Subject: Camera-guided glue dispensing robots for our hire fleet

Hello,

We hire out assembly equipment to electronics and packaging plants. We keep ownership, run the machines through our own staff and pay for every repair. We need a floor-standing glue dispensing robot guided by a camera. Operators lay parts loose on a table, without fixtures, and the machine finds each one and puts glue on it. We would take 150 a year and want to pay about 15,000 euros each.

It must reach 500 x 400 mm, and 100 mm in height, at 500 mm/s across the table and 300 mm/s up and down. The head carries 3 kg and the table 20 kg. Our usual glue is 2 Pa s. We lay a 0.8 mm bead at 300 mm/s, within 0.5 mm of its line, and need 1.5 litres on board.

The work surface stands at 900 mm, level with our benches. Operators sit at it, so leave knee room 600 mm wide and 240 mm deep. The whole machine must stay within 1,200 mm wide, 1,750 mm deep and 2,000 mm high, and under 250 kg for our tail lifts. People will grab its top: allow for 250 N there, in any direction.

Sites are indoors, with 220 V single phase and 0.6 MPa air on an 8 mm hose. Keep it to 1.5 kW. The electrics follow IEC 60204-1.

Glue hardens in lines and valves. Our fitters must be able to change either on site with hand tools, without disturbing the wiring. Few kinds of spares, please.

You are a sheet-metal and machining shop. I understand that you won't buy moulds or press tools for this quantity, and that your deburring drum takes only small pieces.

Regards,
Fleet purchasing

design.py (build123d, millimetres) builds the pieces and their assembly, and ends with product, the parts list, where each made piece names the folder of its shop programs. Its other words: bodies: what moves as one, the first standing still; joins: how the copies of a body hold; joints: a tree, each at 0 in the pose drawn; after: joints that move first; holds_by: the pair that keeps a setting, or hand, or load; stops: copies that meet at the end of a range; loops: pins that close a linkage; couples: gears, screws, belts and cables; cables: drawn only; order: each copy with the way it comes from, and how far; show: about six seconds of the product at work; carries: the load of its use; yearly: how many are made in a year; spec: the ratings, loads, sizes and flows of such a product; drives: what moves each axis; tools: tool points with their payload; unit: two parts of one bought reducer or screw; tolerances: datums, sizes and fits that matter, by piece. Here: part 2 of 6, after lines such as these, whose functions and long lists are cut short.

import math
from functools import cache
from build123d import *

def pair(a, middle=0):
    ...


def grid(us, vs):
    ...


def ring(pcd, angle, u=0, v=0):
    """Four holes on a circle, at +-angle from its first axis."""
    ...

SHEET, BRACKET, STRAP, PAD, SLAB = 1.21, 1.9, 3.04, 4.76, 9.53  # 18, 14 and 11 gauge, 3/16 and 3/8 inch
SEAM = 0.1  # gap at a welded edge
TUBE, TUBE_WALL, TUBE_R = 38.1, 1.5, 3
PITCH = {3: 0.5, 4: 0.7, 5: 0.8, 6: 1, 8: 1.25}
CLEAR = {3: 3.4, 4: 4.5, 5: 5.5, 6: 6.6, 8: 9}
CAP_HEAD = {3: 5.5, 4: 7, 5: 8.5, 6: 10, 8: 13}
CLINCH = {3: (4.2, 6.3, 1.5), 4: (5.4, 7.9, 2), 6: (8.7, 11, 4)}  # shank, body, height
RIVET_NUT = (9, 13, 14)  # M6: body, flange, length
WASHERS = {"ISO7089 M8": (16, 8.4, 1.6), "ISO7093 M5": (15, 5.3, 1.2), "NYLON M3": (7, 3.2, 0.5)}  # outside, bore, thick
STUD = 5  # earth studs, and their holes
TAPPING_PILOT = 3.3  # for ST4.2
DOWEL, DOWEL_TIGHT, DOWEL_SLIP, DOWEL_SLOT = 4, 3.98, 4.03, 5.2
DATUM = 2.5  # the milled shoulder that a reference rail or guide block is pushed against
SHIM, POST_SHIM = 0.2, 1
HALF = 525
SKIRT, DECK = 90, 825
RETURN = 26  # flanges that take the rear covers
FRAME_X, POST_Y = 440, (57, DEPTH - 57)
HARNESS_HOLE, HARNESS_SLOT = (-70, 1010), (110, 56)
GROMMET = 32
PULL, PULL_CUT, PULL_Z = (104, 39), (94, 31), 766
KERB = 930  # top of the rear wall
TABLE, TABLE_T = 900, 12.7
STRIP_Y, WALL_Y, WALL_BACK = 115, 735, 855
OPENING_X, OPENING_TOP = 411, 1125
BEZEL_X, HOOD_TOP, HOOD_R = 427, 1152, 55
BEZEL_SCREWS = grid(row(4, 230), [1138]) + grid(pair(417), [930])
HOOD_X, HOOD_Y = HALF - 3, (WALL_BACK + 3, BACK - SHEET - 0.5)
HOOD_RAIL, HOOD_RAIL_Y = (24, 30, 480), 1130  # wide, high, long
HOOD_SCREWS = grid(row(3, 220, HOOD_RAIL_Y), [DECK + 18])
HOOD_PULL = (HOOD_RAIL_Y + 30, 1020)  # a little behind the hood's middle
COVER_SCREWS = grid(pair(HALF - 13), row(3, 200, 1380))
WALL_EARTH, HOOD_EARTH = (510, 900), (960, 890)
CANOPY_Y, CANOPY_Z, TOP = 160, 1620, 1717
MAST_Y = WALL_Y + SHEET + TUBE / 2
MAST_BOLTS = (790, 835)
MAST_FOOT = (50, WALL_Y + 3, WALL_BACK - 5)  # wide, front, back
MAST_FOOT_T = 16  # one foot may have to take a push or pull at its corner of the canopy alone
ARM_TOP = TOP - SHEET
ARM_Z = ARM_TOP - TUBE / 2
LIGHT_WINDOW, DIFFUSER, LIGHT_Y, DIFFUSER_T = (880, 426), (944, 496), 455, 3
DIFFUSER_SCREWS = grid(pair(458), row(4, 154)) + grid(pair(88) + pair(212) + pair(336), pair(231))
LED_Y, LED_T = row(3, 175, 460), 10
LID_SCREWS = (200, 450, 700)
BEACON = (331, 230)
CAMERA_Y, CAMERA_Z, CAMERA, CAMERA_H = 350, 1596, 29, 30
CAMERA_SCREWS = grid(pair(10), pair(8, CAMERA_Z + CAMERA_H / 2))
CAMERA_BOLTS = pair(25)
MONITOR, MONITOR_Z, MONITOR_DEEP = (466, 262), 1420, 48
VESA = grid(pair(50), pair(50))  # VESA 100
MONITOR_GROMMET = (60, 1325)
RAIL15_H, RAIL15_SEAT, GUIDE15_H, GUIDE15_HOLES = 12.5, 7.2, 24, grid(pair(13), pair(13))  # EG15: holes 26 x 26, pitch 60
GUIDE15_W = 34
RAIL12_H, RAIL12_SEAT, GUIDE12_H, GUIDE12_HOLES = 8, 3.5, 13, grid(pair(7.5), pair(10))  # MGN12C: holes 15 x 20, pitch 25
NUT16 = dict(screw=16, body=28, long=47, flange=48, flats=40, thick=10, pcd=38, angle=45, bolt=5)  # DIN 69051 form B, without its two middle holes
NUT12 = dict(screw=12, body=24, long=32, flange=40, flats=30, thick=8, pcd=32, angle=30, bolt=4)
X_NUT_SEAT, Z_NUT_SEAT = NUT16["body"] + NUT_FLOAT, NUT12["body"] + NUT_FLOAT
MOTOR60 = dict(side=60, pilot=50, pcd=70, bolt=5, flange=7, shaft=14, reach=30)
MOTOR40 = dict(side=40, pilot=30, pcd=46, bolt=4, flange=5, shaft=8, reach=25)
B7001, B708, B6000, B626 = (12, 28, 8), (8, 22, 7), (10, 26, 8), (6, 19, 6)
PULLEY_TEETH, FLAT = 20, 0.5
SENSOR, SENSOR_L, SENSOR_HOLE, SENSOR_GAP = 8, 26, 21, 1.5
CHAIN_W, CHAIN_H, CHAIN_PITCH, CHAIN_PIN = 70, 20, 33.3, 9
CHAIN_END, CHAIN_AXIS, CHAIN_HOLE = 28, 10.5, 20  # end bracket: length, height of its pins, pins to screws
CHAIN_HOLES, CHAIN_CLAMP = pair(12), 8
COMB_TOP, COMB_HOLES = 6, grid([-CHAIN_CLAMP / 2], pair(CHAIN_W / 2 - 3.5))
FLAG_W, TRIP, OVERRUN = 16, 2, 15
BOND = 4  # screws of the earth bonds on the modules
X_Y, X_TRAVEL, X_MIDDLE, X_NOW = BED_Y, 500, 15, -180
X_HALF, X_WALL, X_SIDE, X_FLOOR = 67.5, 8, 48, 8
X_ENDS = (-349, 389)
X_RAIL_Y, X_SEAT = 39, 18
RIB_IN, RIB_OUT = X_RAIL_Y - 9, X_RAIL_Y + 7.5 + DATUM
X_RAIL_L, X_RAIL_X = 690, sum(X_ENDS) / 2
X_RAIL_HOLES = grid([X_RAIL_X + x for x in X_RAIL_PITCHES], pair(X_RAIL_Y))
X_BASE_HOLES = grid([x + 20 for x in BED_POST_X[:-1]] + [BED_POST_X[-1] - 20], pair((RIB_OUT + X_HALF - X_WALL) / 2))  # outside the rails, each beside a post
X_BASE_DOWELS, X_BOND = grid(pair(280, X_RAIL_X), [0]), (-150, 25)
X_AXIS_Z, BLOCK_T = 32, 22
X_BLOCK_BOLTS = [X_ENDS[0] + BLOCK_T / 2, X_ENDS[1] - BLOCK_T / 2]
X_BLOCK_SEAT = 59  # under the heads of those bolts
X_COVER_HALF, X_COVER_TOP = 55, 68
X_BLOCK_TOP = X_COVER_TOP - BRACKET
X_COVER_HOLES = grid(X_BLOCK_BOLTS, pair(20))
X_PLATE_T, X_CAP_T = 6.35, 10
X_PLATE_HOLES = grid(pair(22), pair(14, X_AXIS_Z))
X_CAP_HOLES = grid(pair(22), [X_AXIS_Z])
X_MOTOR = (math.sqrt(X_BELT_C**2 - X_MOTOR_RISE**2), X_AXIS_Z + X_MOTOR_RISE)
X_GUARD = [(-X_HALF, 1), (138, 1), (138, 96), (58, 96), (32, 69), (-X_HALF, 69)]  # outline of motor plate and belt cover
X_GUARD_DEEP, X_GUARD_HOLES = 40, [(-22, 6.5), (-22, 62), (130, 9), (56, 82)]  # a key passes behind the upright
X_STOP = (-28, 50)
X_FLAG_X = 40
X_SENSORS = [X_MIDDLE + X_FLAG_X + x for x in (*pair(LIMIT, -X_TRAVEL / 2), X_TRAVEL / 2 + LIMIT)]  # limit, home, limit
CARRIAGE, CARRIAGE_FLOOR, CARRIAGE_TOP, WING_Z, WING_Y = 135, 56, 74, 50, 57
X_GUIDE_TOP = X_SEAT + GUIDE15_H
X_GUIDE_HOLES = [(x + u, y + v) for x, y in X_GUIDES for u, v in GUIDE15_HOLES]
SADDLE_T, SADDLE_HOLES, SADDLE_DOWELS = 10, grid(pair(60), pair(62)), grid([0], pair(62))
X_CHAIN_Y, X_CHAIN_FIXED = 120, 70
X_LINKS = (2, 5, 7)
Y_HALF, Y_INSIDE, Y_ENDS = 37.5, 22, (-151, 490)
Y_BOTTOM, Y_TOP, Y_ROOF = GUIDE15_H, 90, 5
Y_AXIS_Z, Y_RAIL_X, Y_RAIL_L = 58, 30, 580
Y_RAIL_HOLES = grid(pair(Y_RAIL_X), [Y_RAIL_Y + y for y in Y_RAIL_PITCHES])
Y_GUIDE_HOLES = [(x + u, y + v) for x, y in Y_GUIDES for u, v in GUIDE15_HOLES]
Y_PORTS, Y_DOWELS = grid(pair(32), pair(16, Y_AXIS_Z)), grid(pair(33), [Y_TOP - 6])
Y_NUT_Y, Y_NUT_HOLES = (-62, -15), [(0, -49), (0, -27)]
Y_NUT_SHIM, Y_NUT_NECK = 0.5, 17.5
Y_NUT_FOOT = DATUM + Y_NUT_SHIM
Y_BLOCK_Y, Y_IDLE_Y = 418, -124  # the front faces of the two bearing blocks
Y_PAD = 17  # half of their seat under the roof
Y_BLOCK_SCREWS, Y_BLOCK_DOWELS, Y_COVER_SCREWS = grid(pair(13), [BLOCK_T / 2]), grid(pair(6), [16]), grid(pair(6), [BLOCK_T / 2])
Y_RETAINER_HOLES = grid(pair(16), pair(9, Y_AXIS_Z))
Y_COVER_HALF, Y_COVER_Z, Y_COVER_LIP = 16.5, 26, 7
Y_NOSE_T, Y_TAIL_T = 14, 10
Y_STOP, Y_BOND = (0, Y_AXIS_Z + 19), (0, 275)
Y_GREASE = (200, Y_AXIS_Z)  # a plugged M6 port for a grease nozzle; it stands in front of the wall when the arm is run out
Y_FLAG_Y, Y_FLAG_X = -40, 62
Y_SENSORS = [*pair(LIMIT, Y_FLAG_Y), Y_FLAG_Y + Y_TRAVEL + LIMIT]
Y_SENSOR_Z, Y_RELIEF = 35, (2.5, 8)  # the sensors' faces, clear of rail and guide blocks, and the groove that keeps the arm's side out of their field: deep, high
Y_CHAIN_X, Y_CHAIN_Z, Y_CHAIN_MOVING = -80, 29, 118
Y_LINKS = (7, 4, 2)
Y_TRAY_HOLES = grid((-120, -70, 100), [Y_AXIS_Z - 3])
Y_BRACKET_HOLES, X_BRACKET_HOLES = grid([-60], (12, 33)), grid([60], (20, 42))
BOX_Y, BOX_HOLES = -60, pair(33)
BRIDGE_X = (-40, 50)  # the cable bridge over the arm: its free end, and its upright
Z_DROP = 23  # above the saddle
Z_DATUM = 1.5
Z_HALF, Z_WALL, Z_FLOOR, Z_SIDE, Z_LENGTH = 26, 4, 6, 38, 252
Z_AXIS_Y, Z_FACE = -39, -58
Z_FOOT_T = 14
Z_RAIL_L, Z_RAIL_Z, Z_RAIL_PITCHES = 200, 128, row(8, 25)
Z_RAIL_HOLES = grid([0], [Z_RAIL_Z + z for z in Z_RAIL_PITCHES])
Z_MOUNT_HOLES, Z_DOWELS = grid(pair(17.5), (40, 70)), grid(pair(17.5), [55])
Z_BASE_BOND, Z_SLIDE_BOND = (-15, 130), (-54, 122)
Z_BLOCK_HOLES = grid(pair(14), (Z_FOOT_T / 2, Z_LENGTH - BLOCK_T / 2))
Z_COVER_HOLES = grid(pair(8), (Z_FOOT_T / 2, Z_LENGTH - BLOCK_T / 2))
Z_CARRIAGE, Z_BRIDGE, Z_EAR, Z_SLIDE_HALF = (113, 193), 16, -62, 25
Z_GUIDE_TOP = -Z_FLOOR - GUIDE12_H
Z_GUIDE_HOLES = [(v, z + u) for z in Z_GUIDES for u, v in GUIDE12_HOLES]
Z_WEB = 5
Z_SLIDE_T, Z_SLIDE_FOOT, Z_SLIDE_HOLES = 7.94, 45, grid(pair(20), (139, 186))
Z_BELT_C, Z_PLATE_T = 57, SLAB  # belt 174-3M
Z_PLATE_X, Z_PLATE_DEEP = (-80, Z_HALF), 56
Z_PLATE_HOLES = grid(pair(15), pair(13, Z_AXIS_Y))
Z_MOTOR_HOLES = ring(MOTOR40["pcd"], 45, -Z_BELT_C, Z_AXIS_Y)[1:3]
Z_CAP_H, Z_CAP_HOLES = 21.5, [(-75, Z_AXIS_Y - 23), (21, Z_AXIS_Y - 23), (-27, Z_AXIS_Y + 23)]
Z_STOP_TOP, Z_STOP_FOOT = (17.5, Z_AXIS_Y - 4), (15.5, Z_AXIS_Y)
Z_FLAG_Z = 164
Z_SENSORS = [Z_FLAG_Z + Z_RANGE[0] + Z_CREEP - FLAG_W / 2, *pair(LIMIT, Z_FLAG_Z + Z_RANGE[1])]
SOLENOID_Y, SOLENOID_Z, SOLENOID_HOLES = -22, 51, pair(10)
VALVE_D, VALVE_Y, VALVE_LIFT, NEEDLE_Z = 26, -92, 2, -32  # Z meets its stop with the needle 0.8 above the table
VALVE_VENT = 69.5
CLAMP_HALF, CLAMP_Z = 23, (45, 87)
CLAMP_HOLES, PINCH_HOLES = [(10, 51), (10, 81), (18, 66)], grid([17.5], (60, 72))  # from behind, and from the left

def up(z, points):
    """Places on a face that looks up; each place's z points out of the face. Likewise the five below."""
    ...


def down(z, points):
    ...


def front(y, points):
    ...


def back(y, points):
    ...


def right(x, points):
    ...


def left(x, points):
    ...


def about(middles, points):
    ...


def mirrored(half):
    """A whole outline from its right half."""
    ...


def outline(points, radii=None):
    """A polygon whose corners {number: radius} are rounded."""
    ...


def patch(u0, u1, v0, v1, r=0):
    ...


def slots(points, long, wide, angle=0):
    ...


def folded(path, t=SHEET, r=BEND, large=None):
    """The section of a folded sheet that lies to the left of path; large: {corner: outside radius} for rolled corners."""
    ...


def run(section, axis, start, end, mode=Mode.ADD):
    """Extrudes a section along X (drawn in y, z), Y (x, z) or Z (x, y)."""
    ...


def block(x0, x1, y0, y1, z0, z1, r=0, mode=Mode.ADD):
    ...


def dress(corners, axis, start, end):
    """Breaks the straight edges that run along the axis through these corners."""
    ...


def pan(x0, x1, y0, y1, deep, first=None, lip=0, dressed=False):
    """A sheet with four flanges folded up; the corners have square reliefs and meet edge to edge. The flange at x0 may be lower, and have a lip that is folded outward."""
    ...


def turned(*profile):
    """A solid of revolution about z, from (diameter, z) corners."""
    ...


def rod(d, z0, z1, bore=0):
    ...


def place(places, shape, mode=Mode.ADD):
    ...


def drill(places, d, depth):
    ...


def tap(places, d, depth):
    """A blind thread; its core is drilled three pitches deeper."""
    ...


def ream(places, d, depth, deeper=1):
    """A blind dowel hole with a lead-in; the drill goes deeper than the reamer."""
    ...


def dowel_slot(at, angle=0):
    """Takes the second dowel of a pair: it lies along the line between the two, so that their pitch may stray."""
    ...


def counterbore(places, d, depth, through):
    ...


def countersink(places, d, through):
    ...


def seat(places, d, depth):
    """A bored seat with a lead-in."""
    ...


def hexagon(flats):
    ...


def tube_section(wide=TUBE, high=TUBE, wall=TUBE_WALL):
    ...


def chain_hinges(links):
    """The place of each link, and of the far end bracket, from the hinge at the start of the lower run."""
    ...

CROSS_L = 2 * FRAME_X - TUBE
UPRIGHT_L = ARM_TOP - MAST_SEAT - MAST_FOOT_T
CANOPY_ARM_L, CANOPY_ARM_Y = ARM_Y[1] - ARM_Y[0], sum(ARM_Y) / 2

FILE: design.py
# ================================================================ mast, wall, canopy, hood
def make_mast_pad():
    """Welded to the top rail, through the deck."""
    wide, y0, y1 = MAST_FOOT
    with BuildPart() as pad:
        block(*pair(wide / 2), y0 - MAST_Y, y1 - MAST_Y, 0, SLAB, r=3)
        drill(up(SLAB, [(0, y - MAST_Y) for y in MAST_BOLTS]), 8, SLAB)
    return pad.part


def make_mast_foot():
    wide, y0, y1 = MAST_FOOT
    with BuildPart() as foot:
        block(*pair(wide / 2), y0 - MAST_Y - 1.5, y1 - MAST_Y, 0, MAST_FOOT_T, r=3)
        drill(up(MAST_FOOT_T, [(0, y - MAST_Y) for y in MAST_BOLTS]), 10.5, MAST_FOOT_T)
        drill(up(MAST_FOOT_T, [(0, 0)]), 12, MAST_FOOT_T)  # vents the upright
    return foot.part


def make_upright():
    with BuildPart() as upright:
        run(tube_section(), "Z", -UPRIGHT_L / 2, UPRIGHT_L / 2)
    return upright.part


def make_canopy_arm():
    with BuildPart() as arm:
        run(tube_section(), "Y", -CANOPY_ARM_L / 2, CANOPY_ARM_L / 2)
        drill(up(TUBE / 2, [(0, y - CANOPY_ARM_Y) for y in LID_SCREWS]), TAPPING_PILOT, TUBE_WALL)
        drill(down(-TUBE / 2, [(0, y - CANOPY_ARM_Y) for y in LED_Y]), TAPPING_PILOT, TUBE_WALL)
    return arm.part


def make_camera_beam():
    with BuildPart() as beam:
        run(tube_section(), "X", -CROSS_L / 2, CROSS_L / 2)
        drill(front(-TUBE / 2, grid(CAMERA_BOLTS, [0])), RIVET_NUT[0], TUBE_WALL)
    return beam.part


def make_camera_bracket():
    """The slots set the camera's height."""
    top = ARM_TOP - 3 - CAMERA_Z
    with BuildPart() as bracket:
        run(outline(mirrored([(16, 0), (16, top - 52), (36, top - 36), (36, top)]), dict.fromkeys(range(8), 3)), "Y", 0, PAD)
        run(slots(grid(CAMERA_BOLTS, [ARM_Z - CAMERA_Z]), 18, CLEAR[6], 90), "Y", 0, PAD, Mode.SUBTRACT)
        drill(front(0, [(x, z - CAMERA_Z) for x, z in CAMERA_SCREWS]), CLEAR[3], PAD)
    return bracket.part


def make_back_wall(blank=False):
    deep = WALL_BACK - SHEET - WALL_Y
    path = [(RETURN - HALF, deep), (-HALF, deep), (-HALF, 0), (HALF, 0), (HALF, deep), (HALF - RETURN, deep)]

    def on_wall(points):
        return front(0, [(x, z - DECK) for x, z in points])

    with BuildPart() as wall:
        run(folded(path), "Z", 0.5, CANOPY_Z - DECK)
        run(patch(*pair(OPENING_X), -10, OPENING_TOP - DECK, 2), "Y", 0, SHEET, Mode.SUBTRACT)
        drill(on_wall(BEZEL_SCREWS), CLINCH[3][0], SHEET)
        drill(on_wall(about([(0, MONITOR_Z)], VESA)), CLEAR[4], SHEET)
        drill(on_wall([MONITOR_GROMMET]), GROMMET, SHEET)
        drill(back(deep, [(x, z - DECK) for x, z in COVER_SCREWS]), CLINCH[4][0], SHEET)
        drill(back(deep, [(WALL_EARTH[0], WALL_EARTH[1] - DECK)]), STUD, SHEET)
        if not blank:
            dress(grid(pair(HALF), (0.5, CANOPY_Z - DECK)), "Y", 0, deep)
    return wall.part


def hood_section(grown):
    """The hood's outside, grown all round, from the deck up."""
    half = [(HOOD_X + grown, 0), (HOOD_X + grown, HOOD_TOP - DECK + grown)]
    return outline(mirrored(half), dict.fromkeys((1, 2), HOOD_R + grown))


def make_wall_cover():
    """Closes the back of the wall, and comes off over the hood."""
    with BuildPart() as cover:
        run(patch(*pair(HALF), HOOD_TOP - DECK - 22, CANOPY_Z - DECK - 0.5, 2), "Y", 0, SHEET)
        run(hood_section(1), "Y", 0, SHEET, Mode.SUBTRACT)
        drill(front(0, [(x, z - DECK) for x, z in COVER_SCREWS]), 5.5, SHEET)
    return cover.part


def make_bezel():
    """The black frame of the wall's opening."""
    opening, high = OPENING_TOP - TABLE, HOOD_TOP - TABLE
    half = [(OPENING_X - 1, opening - 1), (OPENING_X - 1, 0.5), (BEZEL_X, 0.5), (BEZEL_X, high)]
    with BuildPart() as bezel:
        run(outline(mirrored(half), {0: 3, 3: HOOD_R, 4: HOOD_R, 7: 3}), "Y", -BRACKET, 0)
        drill(front(-BRACKET, [(x, z - TABLE) for x, z in BEZEL_SCREWS]), CLEAR[3], BRACKET)
    return bezel.part


def make_canopy(blank=False):
    """Its four corners are at head height, and are dressed."""
    with BuildPart() as canopy:
        pan(*pair(HALF), CANOPY_Y, WALL_BACK, ARM_TOP - CANOPY_Z, dressed=not blank)
        block(*pair(LIGHT_WINDOW[0] / 2), *pair(LIGHT_WINDOW[1] / 2, LIGHT_Y), 0, SHEET, r=5, mode=Mode.SUBTRACT)
        drill(up(SHEET, grid(pair(FRAME_X), LED_Y)), 14, SHEET)  # for the driver at the light bars' screws
        for side in (-1, 1):  # for the uprights and the cables
            block(side * (FRAME_X - 22), side * (HALF - 15), WALL_Y + SHEET - SEAM, WALL_BACK - 25, 0, SHEET, r=1, mode=Mode.SUBTRACT)
        drill(up(SHEET, about([(0, LIGHT_Y)], DIFFUSER_SCREWS)), CLINCH[3][0], SHEET)
    return canopy.part


def make_canopy_lid():
    with BuildPart() as lid:
        block(*pair(HALF), CANOPY_Y, WALL_BACK, 0, SHEET, r=1.5)
        drill(up(SHEET, grid(pair(FRAME_X), LID_SCREWS)), 5.5, SHEET)
        drill(up(SHEET, [BEACON]), 12.3, SHEET)
    return lid.part


def make_diffuser():
    with BuildPart() as diffuser:
        block(*pair(DIFFUSER[0] / 2), *pair(DIFFUSER[1] / 2), -DIFFUSER_T, 0, r=5)
        drill(up(0, DIFFUSER_SCREWS), 4.5, DIFFUSER_T)  # wide, so that the sheet can grow
        block(-22, 22, *pair(23, CAMERA_Y + 3 - LIGHT_Y), -DIFFUSER_T, 0, r=4, mode=Mode.SUBTRACT)
    return diffuser.part


def make_hood():
    """Covers the withdrawn arm, and lifts off by two pulls after six screws in its sides."""
    high = HOOD_TOP - DECK
    screws = [(y, z - DECK) for y, z in HOOD_SCREWS]
    with BuildPart() as hood:
        run(folded([(HOOD_X, 0), (HOOD_X, high), (-HOOD_X, high), (-HOOD_X, 0)], large={1: HOOD_R, 2: HOOD_R}), "Y", *HOOD_Y)
        drill(right(HOOD_X, screws) + left(-HOOD_X, screws), 5.5, SHEET)
        run(patch(*pair(PULL_CUT[0] / 2, HOOD_PULL[0]), *pair(PULL_CUT[1] / 2, HOOD_PULL[1] - DECK), 1), "X", *pair(HOOD_X), Mode.SUBTRACT)
        drill(right(HOOD_X, [(HOOD_EARTH[0], HOOD_EARTH[1] - DECK)]), STUD, SHEET)
    return hood.part


def make_hood_end():
    """Laps over the rear wall's top."""
    with BuildPart() as end:
        run(hood_section(0), "Y", 0, SHEET)
        block(*pair(HALF), 0, SHEET, 0, KERB - DECK - 6, mode=Mode.SUBTRACT)
    return end.part


def make_hood_rib():
    """Carries a hand on the hood's front edge."""
    with BuildPart() as rib:
        run(hood_section(-SHEET - SEAM), "Y", 0, STRAP)
        block(*pair(HALF), 0, STRAP, 0, OPENING_TOP - DECK, mode=Mode.SUBTRACT)
    return rib.part


def make_hood_rail():
    wide, high, long = HOOD_RAIL
    with BuildPart() as rail:
        run(folded([(-wide, 0), (0, 0), (0, high)]), "Y", *pair(long / 2))
        drill(right(0, [(y - HOOD_RAIL_Y, z - DECK) for y, z in HOOD_SCREWS]), CLINCH[4][0], SHEET)
    return rail.part


# ================================================================ X module
SEAT_STOCK = 0.5
X_SENSOR_Z = WING_Z - SENSOR_GAP


def x_base_section(stock=0.0):
    """The extrusion; stock is left on the rail seats for milling."""
    inside, top = X_HALF - X_WALL, X_SEAT + stock
    grooves = [p for z in (15, 35) for p in ((X_HALF, z - 1.5), (X_HALF - 1.5, z), (X_HALF, z + 1.5))]
    half = [(X_HALF - 3, 0), (X_HALF - 3, 3), (X_HALF, 3), *grooves, (X_HALF, X_SIDE), (inside, X_SIDE), (inside, X_FLOOR),
            (RIB_OUT, X_FLOOR), (RIB_OUT, top), (RIB_IN, top), (RIB_IN, X_FLOOR)]
    return mirrored(half)


def make_x_base():
    with BuildPart() as base:
        run(outline(x_base_section()), "X", *X_ENDS)
        block(*pair(X_RAIL_L / 2, X_RAIL_X), -RIB_OUT, DATUM - RIB_OUT, X_SEAT, X_SEAT + DATUM)  # for the front rail; the rear one is set by running the carriage
        drill(up(X_FLOOR, X_BASE_DOWELS), DOWEL_TIGHT, X_FLOOR)
        drill(back(X_HALF, [X_BOND]), BOND, X_WALL)
        tap(up(X_SEAT, X_RAIL_HOLES), 4, 10.5)
        drill(up(X_SEAT, grid(X_BLOCK_BOLTS, pair(X_RAIL_Y))), 6, X_SEAT)
        drill(up(X_FLOOR, X_BASE_HOLES), CLEAR[5], X_FLOOR)
        drill(back(X_HALF, grid(X_SENSORS, [X_SENSOR_Z - SENSOR_HOLE])), 3, X_WALL)
    return base.part


def x_block():
    """What the two bearing blocks share: they stand on the rail seats, with a tongue between them.."""
    half = [(RIB_IN - 0.2, X_FLOOR + 2), (RIB_IN - 0.2, X_SEAT), (X_COVER_HALF - 4.5, X_SEAT), (X_COVER_HALF - 4.5, X_BLOCK_TOP)]
    run(outline(mirrored(half), {0: 1, 3: 2, 4: 2, 7: 1}), "X", 0, BLOCK_T)
    counterbore(up(X_BLOCK_TOP, grid([BLOCK_T / 2], pair(X_RAIL_Y))), 6, X_BLOCK_TOP - X_BLOCK_SEAT, X_BLOCK_TOP - X_SEAT)
    tap(up(X_BLOCK_TOP, grid([BLOCK_T / 2], pair(20))), 4, 8)


def make_x_drive_block():
    with BuildPart() as body:
        x_block()
        seat(left(0, [(0, X_AXIS_Z)]), B7001[1], 2 * B7001[2] + SHIM)
        drill(left(0, [(0, X_AXIS_Z)]), 23, BLOCK_T)
        tap(left(0, X_PLATE_HOLES), 5, 11)
        tap(right(BLOCK_T, [X_STOP]), 4, 7)
    return body.part


def make_x_idle_block():
    with BuildPart() as body:
        x_block()
        seat(left(0, [(0, X_AXIS_Z)]), B6000[1], 10.5)
        drill(left(0, [(0, X_AXIS_Z)]), 18, BLOCK_T)
        tap(left(0, [X_STOP]), 4, 7)
        tap(right(BLOCK_T, X_CAP_HOLES), 4, 12)
    return body.part


def make_x_end_cap():
    half = [(X_HALF, 1), (X_HALF, X_COVER_TOP)]
    with BuildPart() as cap:
        run(outline(mirrored(half), {0: 2, 1: 12, 2: 12, 3: 2}), "X", 0, X_CAP_T)
        counterbore(right(X_CAP_T, X_CAP_HOLES), 4, 4.5, X_CAP_T)
    return cap.part


X_GUARD_RADII = {0: 3, 1: 3, 2: 6, 3: 10, 4: 10, 5: 3}
X_MOTOR_HOLES = ring(MOTOR60["pcd"], 45, *X_MOTOR)
TENSION = 3


def make_x_motor_plate():
    """Clamps the screw's bearings and carries the motor, which slides in slots to tension the belt.."""
    with BuildPart() as plate:
        run(outline(X_GUARD, X_GUARD_RADII), "X", -X_PLATE_T, 0)
        drill(right(0, [(0, X_AXIS_Z)]), 23, X_PLATE_T)
        drill(right(0, X_PLATE_HOLES), CLEAR[5], X_PLATE_T)
        drill(right(0, X_GUARD_HOLES), 4, X_PLATE_T)
        run(slots([X_MOTOR], MOTOR60["pilot"] + 0.2 + TENSION, MOTOR60["pilot"] + 0.2), "X", -X_PLATE_T, 0, Mode.SUBTRACT)
        run(slots(X_MOTOR_HOLES, CLEAR[5] + TENSION, CLEAR[5]), "X", -X_PLATE_T, 0, Mode.SUBTRACT)
    return plate.part


def make_x_belt_cover():
    wall = 2.5
    with BuildSketch() as room:
        add(outline(X_GUARD, X_GUARD_RADII))
        offset(amount=-wall)
        with Locations(*X_GUARD_HOLES):
            Circle(6, mode=Mode.SUBTRACT)
    with BuildPart() as cover:
        run(outline(X_GUARD, X_GUARD_RADII), "X", -X_GUARD_DEEP, 0)
        chamfer(cover.faces().sort_by(Axis.X)[0].edges(), 1)
        run(room.sketch, "X", wall - X_GUARD_DEEP, 0, Mode.SUBTRACT)
        counterbore(left(-X_GUARD_DEEP, X_GUARD_HOLES), 4, X_GUARD_DEEP - 10, X_GUARD_DEEP)
    return cover.part


def make_x_cover():
    """Passes through the carriage, under the saddle; a grease nozzle reaches screw and rails through the slots at its sides."""
    path = [(X_COVER_HALF, -11), (X_COVER_HALF, 0), (-X_COVER_HALF, 0), (-X_COVER_HALF, -11)]
    with BuildPart() as cover:
        run(folded(path, BRACKET, 2), "X", *X_ENDS)
        drill(up(0, X_COVER_HOLES), CLEAR[4], BRACKET)
    return cover.part


X_GUIDE_SEAT = X_GUIDE_TOP + 7
FLAG_HOLES, FLAG_REACH = pair(4), 14  # across, and from the blade


def make_x_carriage():
    """Runs under the cover and rises on both sides of it; the nut's boss hangs between the guide blocks."""
    end, body = CARRIAGE / 2, X_HALF - X_WALL - 1.5
    boss = end - NUT16["long"] - 3
    half = [(body, X_GUIDE_TOP), (body, WING_Z), (X_HALF, WING_Z), (X_HALF, CARRIAGE_TOP), (WING_Y, CARRIAGE_TOP), (WING_Y, CARRIAGE_FLOOR)]
    with BuildPart() as carriage:
        run(outline(mirrored(half)), "X", -end, end)
        block(boss, end, -21, 21, X_FLOOR + 5.5, X_GUIDE_TOP)
        for x0, x1 in ((-end, boss - 20), (boss, end)):  # shoulders for the front guide blocks, with room for the cutter between them
            block(x0, x1, GUIDE15_W / 2 - X_RAIL_Y, -13, X_GUIDE_TOP - DATUM, X_GUIDE_TOP)
        seat(right(end, [(0, X_AXIS_Z)]), X_NUT_SEAT, NUT16["long"] + 1)
        drill(right(end, [(0, X_AXIS_Z)]), 18, NUT16["long"] + 3)
        tap(right(end, ring(NUT16["pcd"], 45, 0, X_AXIS_Z)), 5, 12)
        counterbore(up(CARRIAGE_TOP, X_GUIDE_HOLES), 4, CARRIAGE_TOP - X_GUIDE_SEAT, CARRIAGE_TOP - X_GUIDE_TOP)
        tap(up(CARRIAGE_TOP, SADDLE_HOLES), 5, 12)
        ream(up(CARRIAGE_TOP, SADDLE_DOWELS), DOWEL_TIGHT, 6)
        tap(back(X_HALF, [(X_FLAG_X + x, WING_Z + FLAG_REACH) for x in FLAG_HOLES]), 3, 6)
    return carriage.part


def make_flag():
    """Trips the sensors of X and of Z."""
    with BuildPart() as flag:
        run(folded([(0, 10), (0, 0), (19, 0)]), "X", *pair(FLAG_W / 2))
        drill(up(SHEET, grid(FLAG_HOLES, [FLAG_REACH])), CLEAR[3], SHEET)
    return flag.part


# ================================================================ Y arm
Y_FLAG_HOLES = grid([Y_FLAG_X], pair(4, Y_FLAG_Y))


def make_saddle():
    """The left guide blocks lie against the rib that the nut's housing stands on; that squares Y to the dowels."""
    rib = Y_RAIL_X - GUIDE15_W / 2
    with BuildPart() as saddle:
        block(*pair(CARRIAGE / 2), *pair(X_HALF), -SADDLE_T, 0, r=2)
        block(-rib, rib - 0.5, *pair(X_HALF), 0, DATUM)
        drill(up(0, SADDLE_HOLES), CLEAR[5], SADDLE_T)
        drill(up(0, Y_BRACKET_HOLES + X_BRACKET_HOLES), 4, SADDLE_T)
        drill(up(0, Y_FLAG_HOLES), 3, SADDLE_T)
        counterbore(down(-SADDLE_T, Y_GUIDE_HOLES), 4, 5, SADDLE_T)
        counterbore(down(-SADDLE_T, Y_NUT_HOLES), 5, 5.5, SADDLE_T + DATUM)
        hole, slot = down(-SADDLE_T, SADDLE_DOWELS)
        ream([hole], DOWEL_SLIP, 6.5)
        dowel_slot(slot, 90)
    return saddle.part


Y_SEAT = Y_TOP - Y_ROOF
Y_BLOCKS = grid([0], (Y_BLOCK_Y, Y_IDLE_Y))
Y_BLOCK_HOLES, Y_COVER_HOLES, Y_BLOCK_PINS = about(Y_BLOCKS, Y_BLOCK_SCREWS), about(Y_BLOCKS, Y_COVER_SCREWS), about(Y_BLOCKS[:1], Y_BLOCK_DOWELS)


def y_arm_section(stock=False):
    """The extrusion, with a shoulder for the left rail and a groove under the sensors; stock is left on the seats of rails and bearing blocks, which are milled in one set-up."""
    foot, pad, roof, z = Y_BOTTOM - DATUM * stock, Y_SEAT - SEAT_STOCK * stock, Y_SEAT + 0.5, Y_AXIS_Z
    inside = [(Y_PAD, pad), (Y_PAD, roof), (Y_INSIDE, roof), (Y_INSIDE, z + 11), (31, z + 8), (31, z - 7), (Y_INSIDE, z - 10), (Y_INSIDE, foot)]
    floor, low = Y_HALF - Y_RELIEF[0], Y_SENSOR_Z - Y_RELIEF[1]
    groove = [(Y_HALF, low), (floor, low), (floor, Y_SENSOR_Z), (Y_HALF, Y_SENSOR_Z)]
    outside = mirrored([(Y_HALF, Y_TOP - 1), (Y_HALF - 1, Y_TOP)])
    shoulder = [(-Y_HALF, Y_BOTTOM + 2), (-Y_HALF - DATUM, Y_BOTTOM + 2), (-Y_HALF - DATUM, Y_BOTTOM - DATUM), *([] if stock else [(-Y_HALF, Y_BOTTOM - DATUM), (-Y_HALF, foot)])]
    return [*inside, (Y_HALF, foot), *groove, *outside, *shoulder, *[(-x, z) for x, z in inside[::-1]]]


def make_y_arm():
    ends = front(Y_ENDS[0], Y_PORTS) + back(Y_ENDS[1], Y_PORTS)
    with BuildPart() as arm:
        run(outline(y_arm_section()), "Y", *Y_ENDS)
        tap(down(Y_BOTTOM, Y_RAIL_HOLES), 4, 10.5)
        tap(ends, 4, 12)
        ream(front(Y_ENDS[0], Y_DOWELS) + back(Y_ENDS[1], Y_DOWELS), DOWEL_TIGHT, 7, 0)
        drill(up(Y_TOP, Y_BLOCK_HOLES), CLEAR[5], Y_ROOF)
        drill(up(Y_TOP, Y_BLOCK_PINS), DOWEL_TIGHT, Y_ROOF)
        drill(up(Y_TOP, [(0, BOX_Y + y) for y in BOX_HOLES] + [Y_BOND]), 4, Y_ROOF)
        drill(right(Y_HALF, grid(Y_SENSORS, [Y_SENSOR_Z + SENSOR_HOLE])), 3, Y_HALF - 31)
        drill(right(Y_HALF, [Y_GREASE]), 6, Y_HALF - 31)
        drill(left(-Y_HALF, Y_TRAY_HOLES), 4, Y_HALF - 31)
    return arm.part


def make_y_nut_housing():
    """Its neck stands between the guide blocks, and the arm's cover passes through its window."""
    long, shoulder = Y_NUT_Y[1] - Y_NUT_Y[0], Y_NUT_FOOT + Y_NUT_NECK
    half = [(12, Y_NUT_FOOT), (12, shoulder), (Y_INSIDE - 1, shoulder), (Y_INSIDE - 1, Y_SEAT - 3)]
    with BuildPart() as housing:
        run(outline(mirrored(half), {3: 2, 4: 2}), "Y", 0, long)
        run(patch(*pair(Y_COVER_HALF + 1.1), Y_COVER_Z - 1, Y_COVER_Z + Y_COVER_LIP + 4, 3.3), "Y", 0, long, Mode.SUBTRACT)
        seat(front(0, [(0, Y_AXIS_Z)]), NUT16["body"], long)
        tap(front(0, ring(NUT16["pcd"], 45, 0, Y_AXIS_Z)), 5, 12)
        tap(down(Y_NUT_FOOT, [(x, y - Y_NUT_Y[0]) for x, y in Y_NUT_HOLES]), 5, 14)
    return housing.part


def y_block():
    """What the two bearing blocks share: they hang on the milled seat under the roof, and carry the cover."""
    foot = Y_COVER_Z + SHEET
    half = [(11, foot), (Y_INSIDE - 0.5, Y_AXIS_Z - 11), (Y_INSIDE - 0.5, Y_SEAT)]
    run(outline(mirrored(half), {2: 1, 3: 1}), "Y", 0, BLOCK_T)
    tap(up(Y_SEAT, Y_BLOCK_SCREWS), 5, 8.5)
    tap(down(foot, Y_COVER_SCREWS), 3, 8)


def make_y_drive_block():
    """It is set with the nut run up to it; then two dowels, reamed through the roof, keep it there and take the thrust."""
    with BuildPart() as body:
        y_block()
        seat(back(BLOCK_T, [(0, Y_AXIS_Z)]), B7001[1], 2 * B7001[2] + SHIM)
        drill(back(BLOCK_T, [(0, Y_AXIS_Z)]), 23, BLOCK_T)
        tap(back(BLOCK_T, Y_RETAINER_HOLES), 3, 8)
        ream(up(Y_SEAT, Y_BLOCK_DOWELS), DOWEL_TIGHT, 5.5)
        tap(front(0, [Y_STOP]), 4, 7)
    return body.part


def make_y_idle_block():
    with BuildPart() as body:
        y_block()
        seat(back(BLOCK_T, [(0, Y_AXIS_Z)]), B6000[1], 10.5)
        drill(back(BLOCK_T, [(0, Y_AXIS_Z)]), 18, BLOCK_T)
        tap(back(BLOCK_T, [Y_STOP]), 4, 7)
    return body.part


def make_y_cover():
    """A trough under screw and coupling, from end to end. The slots beside it are 5.5 wide, and no straight line from the screw gets past its lips and the rails."""
    path = [(-Y_COVER_HALF, Y_COVER_LIP), (-Y_COVER_HALF, 0), (Y_COVER_HALF, 0), (Y_COVER_HALF, Y_COVER_LIP)]
    with BuildPart() as cover:
        run(folded(path), "Y", Y_ENDS[0] + 0.5, Y_ENDS[1] - 0.5)
        drill(up(SHEET, Y_COVER_HOLES), CLEAR[3], SHEET)
        run(slots([(0, Y_ENDS[1] - 21)], 28, 5, 90), "Z", 0, SHEET, Mode.SUBTRACT)  # for the key of the coupling's screws
    return cover.part


def make_y_retainer():
    with BuildPart() as retainer:
        run(patch(-21, 21, -18, 18, 3), "Y", 0, STRAP)
        drill(front(0, [(0, 0)]), 23, STRAP)
        drill(front(0, [(x, z - Y_AXIS_Z) for x, z in Y_RETAINER_HOLES]), CLEAR[3], STRAP)
    return retainer.part


Y_MOTOR_HOLES = ring(MOTOR60["pcd"], 45, 0, Y_AXIS_Z)


def make_y_motor_plate():
    with BuildPart() as plate:
        run(patch(*pair(Y_HALF), 22, Y_TOP, 2), "Y", 0, Y_TAIL_T)
        seat(back(Y_TAIL_T, [(0, Y_AXIS_Z)]), MOTOR60["pilot"], Y_TAIL_T)
        drill(back(Y_TAIL_T, Y_MOTOR_HOLES), 5, Y_TAIL_T)
        counterbore(back(Y_TAIL_T, Y_PORTS), 4, 4.5, Y_TAIL_T)
        hole, slot = front(0, Y_DOWELS)
        ream([hole], DOWEL_SLIP, 6.5)
        dowel_slot(slot)
    return plate.part


def make_y_nose_plate():
    """Carries the Z module, which two dowels hold plumb."""
    with BuildPart() as plate:
        run(patch(*pair(Y_HALF), 22, 100, 3), "Y", -Y_NOSE_T, 0)
        counterbore(front(-Y_NOSE_T, Y_PORTS), 4, 4.5, Y_NOSE_T)
        drill(back(0, about([(0, Z_DROP)], Z_MOUNT_HOLES)), 4, Y_NOSE_T)
        ream(front(-Y_NOSE_T, about([(0, Z_DROP)], Z_DOWELS)), DOWEL_TIGHT, 6)
        hole, slot = back(0, Y_DOWELS)
        ream([hole], DOWEL_SLIP, 6.5)
        dowel_slot(slot)
    return plate.part


def make_y_flag():
    blade = Y_SENSOR_Z - SENSOR_GAP - SHEET
    with BuildPart() as flag:
        run(folded([(Y_HALF + 1, blade), (51, blade), (51, 0), (CARRIAGE / 2, 0)]), "Y", *pair(FLAG_W / 2))
        drill(up(SHEET, [(x, y - Y_FLAG_Y) for x, y in Y_FLAG_HOLES]), CLEAR[3], SHEET)
    return flag.part


X_CHAIN_FAR, Y_CHAIN_FAR = chain_hinges(X_LINKS)[-1].position, chain_hinges(Y_LINKS)[-1].position
X_CHAIN_MOVING, X_CHAIN_SHELF = X_CHAIN_FIXED + X_CHAIN_FAR.X - X_NOW, X_CHAIN_FAR.Z - CARRIAGE_TOP - SADDLE_T
Y_CHAIN_FIXED, Y_CHAIN_SHELF = Y_CHAIN_MOVING - Y_CHAIN_FAR.X, Y_CHAIN_Z + Y_CHAIN_FAR.Z
X_CHAIN_END_HOLES = about([(X_CHAIN_MOVING - CHAIN_HOLE, X_CHAIN_Y)], grid([0], CHAIN_HOLES))
Y_CHAIN_END_HOLES = about([(Y_CHAIN_X, Y_CHAIN_FIXED + CHAIN_HOLE)], grid(CHAIN_HOLES, [0]))
Y_CHAIN_TRAY_HOLES = about([(Y_CHAIN_X, Y_CHAIN_MOVING + CHAIN_HOLE)], grid(CHAIN_HOLES, [0]))


RISER_X = BRIDGE_X[1] + BRACKET + CHAIN_AXIS
BRIDGE_COMBS = [Pos(RISER_X, X_CHAIN_Y, 74) * Rot(0, 90, 0), Pos(0, X_CHAIN_Y, Y_CHAIN_SHELF + CHAIN_AXIS)]


def make_x_chain_bracket():
    riser, top = X_CHAIN_Y - CHAIN_W / 2 - 3, X_CHAIN_SHELF - 2 * BRACKET
    with BuildPart() as bracket:
        run(folded([(10, 0), (riser, 0), (riser, top), (X_CHAIN_Y + CHAIN_W / 2, top)], BRACKET, 2), "X", BRIDGE_X[1], X_CHAIN_MOVING)
        drill(up(BRACKET, X_BRACKET_HOLES), CLEAR[4], BRACKET)
        drill(up(BRACKET, SADDLE_HOLES[3:]), 12, BRACKET)
        drill(up(top + BRACKET, X_CHAIN_END_HOLES), CLINCH[4][0], BRACKET)
    return bracket.part

def make_cable_bridge():
    """Holds the lines where they leave the X chain, and carries them over the sliding arm."""
    end, upright = BRIDGE_X[0], BRIDGE_X[1] + BRACKET
    path = [(X_CHAIN_MOVING, X_CHAIN_SHELF), (upright, X_CHAIN_SHELF), (upright, Y_CHAIN_SHELF), (end, Y_CHAIN_SHELF)]
    with BuildPart() as bridge:
        run(folded(path, BRACKET, 2), "Y", *pair(CHAIN_W / 2 + 1, X_CHAIN_Y))
        drill(up(X_CHAIN_SHELF, X_CHAIN_END_HOLES), CLEAR[4], BRACKET)
        drill([comb * p for comb in BRIDGE_COMBS for p in up(-CHAIN_AXIS, COMB_HOLES)], CLINCH[3][0], BRACKET)
    return bridge.part


def make_y_chain_bracket():
    web, tip, step = Y_CHAIN_X - CHAIN_W / 2 - 7, Y_CHAIN_X + CHAIN_W / 2 - 4, Y_CHAIN_FIXED + CHAIN_END + CHAIN_CLAMP
    end = Y_BRACKET_HOLES[1][1] + 7
    with BuildPart() as bracket:
        run(folded([(tip, Y_CHAIN_SHELF), (web, Y_CHAIN_SHELF), (web, 0), (tip, 0)], BRACKET, 2), "Y", Y_CHAIN_FIXED, end)
        block(web, tip, step, end, Y_CHAIN_SHELF - 40, Y_CHAIN_SHELF, mode=Mode.SUBTRACT)
        drill(up(BRACKET, Y_BRACKET_HOLES), CLEAR[4], BRACKET)
        drill(up(Y_CHAIN_SHELF, Y_CHAIN_END_HOLES), CLINCH[4][0], BRACKET)
    return bracket.part


def make_y_chain_tray():
    floor = Y_CHAIN_Z - BRACKET
    with BuildPart() as tray:
        run(folded([(Y_CHAIN_X - CHAIN_W / 2 - 1, floor), (-Y_HALF, floor), (-Y_HALF, Y_AXIS_Z + 5)], BRACKET, 2), "Y", -140, Y_CHAIN_MOVING + CHAIN_END + CHAIN_CLAMP)
        drill(right(-Y_HALF, Y_TRAY_HOLES), CLEAR[4], BRACKET)
        drill(up(Y_CHAIN_Z, Y_CHAIN_TRAY_HOLES), CLINCH[4][0], BRACKET)
    return tray.part


# ================================================================ Z module
Z_INSIDE = Z_HALF - Z_WALL
Z_SENSOR_Y = -Z_SIDE - 0.5


def z_base_section(stock=0.0):
    """The extrusion; stock is left on the floor for milling."""
    return mirrored([(Z_HALF, 0), (Z_HALF, -Z_SIDE), (Z_INSIDE, -Z_SIDE), (Z_INSIDE, -Z_FLOOR - stock)])


def make_z_base():
    with BuildPart() as base:
        run(outline(z_base_section()), "Z", 0, Z_LENGTH)
        block(-8, -6, -Z_FLOOR - Z_DATUM, -Z_FLOOR, *pair(Z_RAIL_L / 2, Z_RAIL_Z))  # for the rail
        drill(back(0, Z_RAIL_HOLES), 3, Z_FLOOR)
        hole, slot = back(0, Z_DOWELS)
        drill([hole], DOWEL_SLIP, Z_FLOOR)
        dowel_slot(slot)
        drill(right(Z_HALF, [Z_BASE_BOND]), BOND, Z_WALL)
        drill(back(0, Z_MOUNT_HOLES), CLEAR[4], Z_FLOOR)
        countersink(back(0, Z_BLOCK_HOLES), 4, Z_FLOOR)
        drill(right(Z_HALF, grid([Z_SENSOR_Y + SENSOR_HOLE], Z_SENSORS) + [(SOLENOID_Y, SOLENOID_Z + z) for z in SOLENOID_HOLES]), 3, Z_WALL)
    return base.part


def z_block(high):
    """What the two bearing blocks share: they lie in the channel and carry the cover."""
    block(*pair(Z_INSIDE - 0.2), Z_FACE, -Z_FLOOR, 0, high, r=1)
    tap(back(-Z_FLOOR, grid(pair(14), [high / 2])), 4, 8)
    tap(front(Z_FACE, grid(pair(8), [high / 2])), 3, 5.6)


def make_z_drive_block():
    with BuildPart() as body:
        z_block(BLOCK_T)
        seat(up(BLOCK_T, [(0, Z_AXIS_Y)]), B708[1], 2 * B708[2] + SHIM)
        drill(up(BLOCK_T, [(0, Z_AXIS_Y)]), 18, BLOCK_T)
        tap(up(BLOCK_T, Z_PLATE_HOLES), 4, 8)
        tap(down(0, [Z_STOP_TOP]), 4, 7)
    return body.part


def make_z_idle_block():
    with BuildPart() as body:
        z_block(Z_FOOT_T)
        seat(up(Z_FOOT_T, [(0, Z_AXIS_Y)]), B626[1], 8.5)
        tap(up(Z_FOOT_T, [Z_STOP_FOOT]), 4, 7)
    return body.part


def make_z_motor_plate():
    """Clamps the screw's bearings and carries the motor, which slides in slots to tension the belt."""
    with BuildPart() as plate:
        block(*Z_PLATE_X, *pair(Z_PLATE_DEEP / 2, Z_AXIS_Y), 0, Z_PLATE_T, r=4)
        drill(up(Z_PLATE_T, [(0, Z_AXIS_Y)]), 18, Z_PLATE_T)
        drill(up(Z_PLATE_T, Z_PLATE_HOLES), CLEAR[4], Z_PLATE_T)
        drill(up(Z_PLATE_T, Z_CAP_HOLES), 3, Z_PLATE_T)
        run(slots([(-Z_BELT_C, Z_AXIS_Y)], MOTOR40["pilot"] + 2.2, MOTOR40["pilot"] + 0.2), "Z", 0, Z_PLATE_T, Mode.SUBTRACT)
        run(slots(Z_MOTOR_HOLES, CLEAR[4] + 2, CLEAR[4]), "Z", 0, Z_PLATE_T, Mode.SUBTRACT)
    return plate.part


def make_z_belt_cover():
    wall, (y0, y1) = 2, pair(Z_PLATE_DEEP / 2, Z_AXIS_Y)
    with BuildPart() as cover:
        block(*Z_PLATE_X, y0, y1, 0, Z_CAP_H, r=4)
        chamfer(cover.faces().sort_by(Axis.Z)[-1].edges(), 0.6)
        block(Z_PLATE_X[0] + wall, Z_PLATE_X[1] - wall, y0 + wall, y1 - wall, 0, Z_CAP_H - wall, r=2, mode=Mode.SUBTRACT)
        place(up(0, Z_CAP_HOLES), rod(9, 0, Z_CAP_H - 1))
        counterbore(up(Z_CAP_H, Z_CAP_HOLES), 3, 3.5, Z_CAP_H)
    return cover.part


def make_z_cover():
    with BuildPart() as cover:
        run(patch(-14, 14, 1, Z_LENGTH - 1, 2), "Y", -SHEET, 0)
        drill(back(0, Z_COVER_HOLES), CLEAR[3], SHEET)
        run(slots([(0, Z_LENGTH - 29)], 12, 4.5), "Y", -SHEET, 0, Mode.SUBTRACT)  # for a grease nozzle
    return cover.part


def make_z_carriage():
    """A trough on the guide blocks, bridged at its foot for the nut; its ears pass the cover."""
    z0, z1 = Z_CARRIAGE
    step = -Z_SIDE - 2
    half = [(Z_INSIDE - 1, Z_GUIDE_TOP), (Z_INSIDE - 1, step), (Z_SLIDE_HALF, step), (Z_SLIDE_HALF, Z_EAR), (15, Z_EAR), (15, Z_FACE + 2)]
    with BuildPart() as carriage:
        run(outline(mirrored(half)), "Z", z0, z1)
        run(patch(-15, 15, z0 + Z_BRIDGE, z1 + 10, 5), "Y", Z_EAR, Z_GUIDE_TOP - Z_WEB, Mode.SUBTRACT)
        seat(down(z0, [(0, Z_AXIS_Y)]), Z_NUT_SEAT, Z_BRIDGE + 1)
        tap(down(z0, ring(NUT12["pcd"], NUT12["angle"], 0, Z_AXIS_Y)), 4, 9.5)
        drill(back(Z_GUIDE_TOP, Z_GUIDE_HOLES), CLEAR[3], Z_WEB)
        tap(front(Z_EAR, Z_SLIDE_HOLES), 4, 10)
        tap(right(Z_SLIDE_HALF, [(step - FLAG_REACH, Z_FLAG_Z + z) for z in FLAG_HOLES]), 3, 6)
        tap(right(Z_SLIDE_HALF, [Z_SLIDE_BOND]), BOND, 6)
    return carriage.part


def make_slide_plate():
    with BuildPart() as plate:
        run(patch(*pair(Z_SLIDE_HALF), Z_SLIDE_FOOT, Z_CARRIAGE[1], 2), "Y", -Z_SLIDE_T, 0)
        counterbore(front(-Z_SLIDE_T, Z_SLIDE_HOLES), 4, 4.3, Z_SLIDE_T)
        counterbore(back(0, CLAMP_HOLES), 4, 4.3, Z_SLIDE_T)
    return plate.part


CLAMP_BACK, CLAMP_SLIT, CLAMP_SLIT_X = Z_EAR - Z_SLIDE_T - VALVE_Y, 2.5, -4


def make_valve_clamp():
    """A collar that is slit at its back; a straight key reaches its two screws from the left. The valve's shoulder stops on its underside."""
    near, far = pair(CLAMP_SLIT / 2, CLAMP_SLIT_X)
    with BuildPart() as body:
        run(outline(mirrored([(CLAMP_HALF, -CLAMP_HALF), (CLAMP_HALF, CLAMP_BACK)]), {0: 14, 3: 14}), "Z", *CLAMP_Z)
        seat(down(CLAMP_Z[0], [(0, 0)]), VALVE_D, CLAMP_Z[1])
        block(near, far, 0, CLAMP_BACK, *CLAMP_Z, mode=Mode.SUBTRACT)
        tap(back(CLAMP_BACK, CLAMP_HOLES), 4, 7.5)
        drill(left(-CLAMP_HALF, PINCH_HOLES), CLEAR[4], CLAMP_HALF + near)
        tap(left(far, PINCH_HOLES), 4, 11.3)
        drill(left(-CLAMP_HALF, [(0, VALVE_VENT)]), CLEAR[4], CLAMP_HALF)  # leaves the valve's vent open
    return body.part


# ================================================================ standard parts
BUTTON_HEAD = {3: (5.7, 1.65, 2), 4: (7.6, 2.2, 2.5)}  # across, high, key
KEY = {3: 2.5, 4: 3, 5: 4, 6: 5, 8: 6}
NUT = {("ISO4032", 4): (7, 3.2), ("ISO4032", 5): (8, 4.7), ("ISO4035", 12): (18, 6), ("ISO4035", 16): (24, 8)}


def shank(d, long):
    tip = min(0.12 * d, 0.6)
    return (0, -long), (d - 2 * tip, -long), (d, tip - long)


def nut(flats, high, bore):
    with BuildPart() as body:
        run(hexagon(flats), "Z", 0, high)
        corner = flats / math.cos(math.radians(30)) + 0.02
        add(turned((bore, 0), (flats, 0), (corner, 0.06 * flats), (corner, high - 0.06 * flats), (flats, high), (bore, high)), mode=Mode.INTERSECT)
    return body.part


@cache
def standard(name):
    """A screw, nut, pin or insert by its catalogue name."""
    kind, size = name.split()
    d, long = ([float(n) for n in size.lstrip("M").split("x")] + [0])[:2]
    with BuildPart() as body:
        if kind == "ISO4762":
            head = CAP_HEAD[d]
            add(turned(*shank(d, long), (d, 0), (head, 0), (head, 0.9 * d), (0.9 * head, d), (0, d)))
            run(hexagon(KEY[d]), "Z", 0.45 * d, d, Mode.SUBTRACT)
        elif kind == "ISO7380":
            head, high, key = BUTTON_HEAD[d]
            add(turned(*shank(d, long), (d, 0), (head, 0), (head, 0.15 * high), (0.9 * head, 0.42 * high), (0.45 * head, high), (0, high)))
            run(hexagon(key), "Z", 0.4 * high, high, Mode.SUBTRACT)
        elif kind == "ISO10642":
            add(turned(*shank(d, long), (d, -0.62 * d), (2.24 * d, 0), (0, 0)))
            run(hexagon(2 * d / 3), "Z", -0.44 * d, 0, Mode.SUBTRACT)
        elif kind == "ISO4026":
            add(turned(*shank(d, long), (d, 0), (0, 0)))
            run(hexagon(d / 2), "Z", -0.39 * long, 0, Mode.SUBTRACT)
        elif kind == "TAPPING":
            high = 0.83 * d
            add(turned((0, -long), (0.2 * d, -long), (d, 0.8 * d - long), (d, 0), (1.9 * d, 0), (1.9 * d, 0.48 * d), (1.27 * d, high), (0, high)))
            block(*pair(d / 2), -0.5, 0.5, high / 2, high, mode=Mode.SUBTRACT)
            block(-0.5, 0.5, *pair(d / 2), high / 2, high, mode=Mode.SUBTRACT)
        elif kind == "ISO10511":
            flats, high = NUT["ISO4032", d]
            add(nut(flats, high, d))
            add(turned((d, high), (0.94 * flats, high), (0.8 * flats, 1.24 * d), (d, 1.24 * d)))
        elif name in WASHERS:
            outside, bore, thick = WASHERS[name]
            add(rod(outside, 0, thick, bore))
        elif kind in ("ISO4032", "ISO4035"):
            add(nut(*NUT[kind, d], d))
        elif kind == "CLINCH":
            neck, across, high = CLINCH[d]
            add(turned((d, -0.9), (neck, -0.9), (neck, 0), (across, 0), (across, high), (d, high)))
        elif kind == "STANDOFF":
            add(rod(4.2, 0, long, d))
        elif kind == "STUD":
            add(turned((0, 0), (d, 0), (d, long - 0.6), (d - 1.2, long), (0, long)))
        elif kind == "ISO2338":
            add(turned((0, 0), (d - 0.8, 0), (d, 0.4), (d, long - 0.4), (d - 0.8, long), (0, long)))
    return body.part


def rivet_nut(d):
    body, flange, long = RIVET_NUT
    return turned((d, -long), (body, -long), (body, 0), (flange, 0), (flange, SHEET), (d, SHEET))


def grommet():
    return turned((25, -4), (GROMMET, -4), (34.4, -SHEET), (GROMMET, -SHEET), (GROMMET, 0), (38, 0), (38, 2.5), (25, 2.5))


def harness_grommet():
    long, wide = HARNESS_SLOT
    with BuildPart() as body:
        run(slots([(0, 0)], long, wide), "Z", -SHEET, 0)
        run(slots([(0, 0)], long + 8, wide + 8), "Z", 0, 2.5)
        run(slots([(0, 0)], long + 8, wide + 8), "Z", -4, -SHEET)
        run(slots([(0, 0)], long - 6, wide - 6), "Z", -4, 2.5, Mode.SUBTRACT)
    return body.part


def gland():
    with BuildPart() as body:
        run(hexagon(19), "Z", 0, 3.5)
        add(turned((0, -8), (16, -8), (16, 0), (15.2, 0), (15.2, 5.5), (21.2, 5.5), (21.2, 19), (15.2, 25), (0, 25)))
        drill(up(25, [(0, 0)]), 9, 33)
    return body.part


def threads(places, d, depth, pitch=None, male=False):
    """The thread list of a bought part, from the places that its holes or stems were made at."""
    def spot(p, z):
        return [round(v, 3) for v in (p * Pos(0, 0, z)).position]

    return [{"male": male, "d": d, "pitch": pitch or PITCH[d], "from": spot(p, 0), "to": spot(p, -depth)} for p in places]


CENTRE = [(0, 0)]


# ================================================================ bought motion parts
def guide_section(wide, high, play=0.0):
    half = [(wide / 2, 0), (wide / 2, high - 5), (wide / 2 - 1.5, high - 3.5), (wide / 2, high - 2), (wide / 2, high)]
    return outline(mirrored([(u + play, v + play * (v == high)) for u, v in half]))


def guide_rail(wide, high, long, holes, bolt, under_head):
    with BuildPart() as rail:
        run(guide_section(wide, high), "X", -long / 2, long / 2)
        drill(up(high, grid(holes, [0])), CLEAR[bolt], high)
        drill(up(high, grid(holes, [0])), CAP_HEAD[bolt] + 0.5, high - under_head)
    return rail.part


@cache
def guide_block(size):
    rail_h, wide, long, low, top, holes, bolt, deep = {15: (RAIL15_H, GUIDE15_W, 56.8, 4.5, GUIDE15_H, GUIDE15_HOLES, 4, 6), 12: (RAIL12_H, 27, 34.7, 3, GUIDE12_H, GUIDE12_HOLES, 3, 3.5)}[size]
    with BuildPart() as body:
        block(*pair(0.34 * long), *pair(wide / 2), low, top)
        block(*pair(long / 2), *pair(wide / 2 - 0.4), low + 0.3, top - 0.5)  # end caps with wipers
        run(guide_section(size, rail_h, 0.04), "X", -long, long, Mode.SUBTRACT)
        drill(up(top, holes), bolt, deep)
    return body.part


def flat(d, z0, z1):
    block(-d, d, d / 2 - FLAT, d, z0, z1, mode=Mode.SUBTRACT)


def ball_screw(d, long, fixed, floating, stub, reach):
    """z = 0 is the shoulder at the fixed bearings; the machined drive end points up. The tail is ground to m5 for its bearing."""
    journal, pack, tail, step = fixed[0], 2 * fixed[2], floating[0] + 0.008, floating[0] + 3
    locked, end = pack + 9 - 2 * (d < 16), -long - 2 - floating[2]
    with BuildPart() as screw:
        add(turned((0, end), (tail - 1, end), (tail, end + 0.5), (tail, -long - 1.5), (step, -long - 1.5), (step, -long), (d, -long), (d, 0), (journal, 0), (journal, locked),
                   (stub, locked), (stub, reach - 0.5), (stub - 1, reach), (0, reach)))
        flat(stub, locked + 1, reach)
    return screw.part


@cache
def ball_nut(screw, body, long, flange, flats, thick, pcd, angle, bolt):
    with BuildPart() as part:
        add(turned((screw + 0.08, -long), (body - 1, -long), (body - 0.03, 0.5 - long), (body - 0.03, 0), (flange, 0), (flange, thick), (screw + 0.08, thick)))
        block(-flange, flange, *pair(flats / 2), -long, thick, mode=Mode.INTERSECT)
        drill(up(thick, ring(pcd, angle)), CLEAR[bolt], thick)
    return part.part


def inner_ring(bore, outside, wide):
    return rod(bore + 0.32 * (outside - bore), 0, wide, bore)


def outer_ring(bore, outside, wide):
    inside = bore + 0.32 * (outside - bore) + 0.06
    return turned((inside, 0), (outside - 0.6, 0), (outside, 0.3), (outside, wide - 0.3), (outside - 0.6, wide), (inside, wide))


def locknut(d):
    flats, high, face = {12: (17, 8, 16.5), 8: (12, 6, 11.8)}[d]
    with BuildPart() as body:
        add(rod(face, 0, high, d))
        with Locations((0, 0, 2)):
            add(nut(flats, high - 2, d))
    return body.part


def motor(long, side, pilot, pcd, bolt, flange, shaft, reach):
    """z = 0 is the flange's face; the power and encoder sockets are on the -x side."""
    half, waist = side / 2, (pcd / 2 - CAP_HEAD[bolt] / 2 - 0.8) * math.sqrt(2) - side / 2
    with BuildPart() as case:
        block(*pair(half), *pair(half), -flange, 0, r=3)
        run(outline(mirrored([(waist, -half), (half, -waist), (half, waist), (waist, half)])), "Z", -long, -flange)
        add(rod(pilot - 0.03, 0, 2.5))
        drill(up(0, ring(pcd, 45)), CLEAR[bolt], flange)
        for z in motor_sockets(long):
            block(-half - 12, -half, -6, 6, z - 9, z + 9, r=2)
        add(turned((0, 19 - long), (half + 0.6, 19 - long), (half + 0.6, -11.9), (shaft + 0.06, -11.9), (shaft + 0.06, 3), (0, 3)), mode=Mode.SUBTRACT)
    return case.part


def motor_sockets(long):
    return 36 - long, 11 - long


def rotor(long, side, shaft, reach, **rest):
    with BuildPart() as part:
        add(turned((0, 19.1 - long), (side / 2, 19.1 - long), (side / 2, -12), (shaft, -12), (shaft, reach - 0.5), (shaft - 1, reach), (0, reach)))
        flat(shaft, 6, reach)
    return part.part


def pulley_d(kind):
    return PULLEY_TEETH * kind["pitch"] / math.pi - 2 * kind["cord"]


def pulley_screw(kind):
    return back(kind["hub"] / 2, [(0, kind["hub_l"] / 2)])
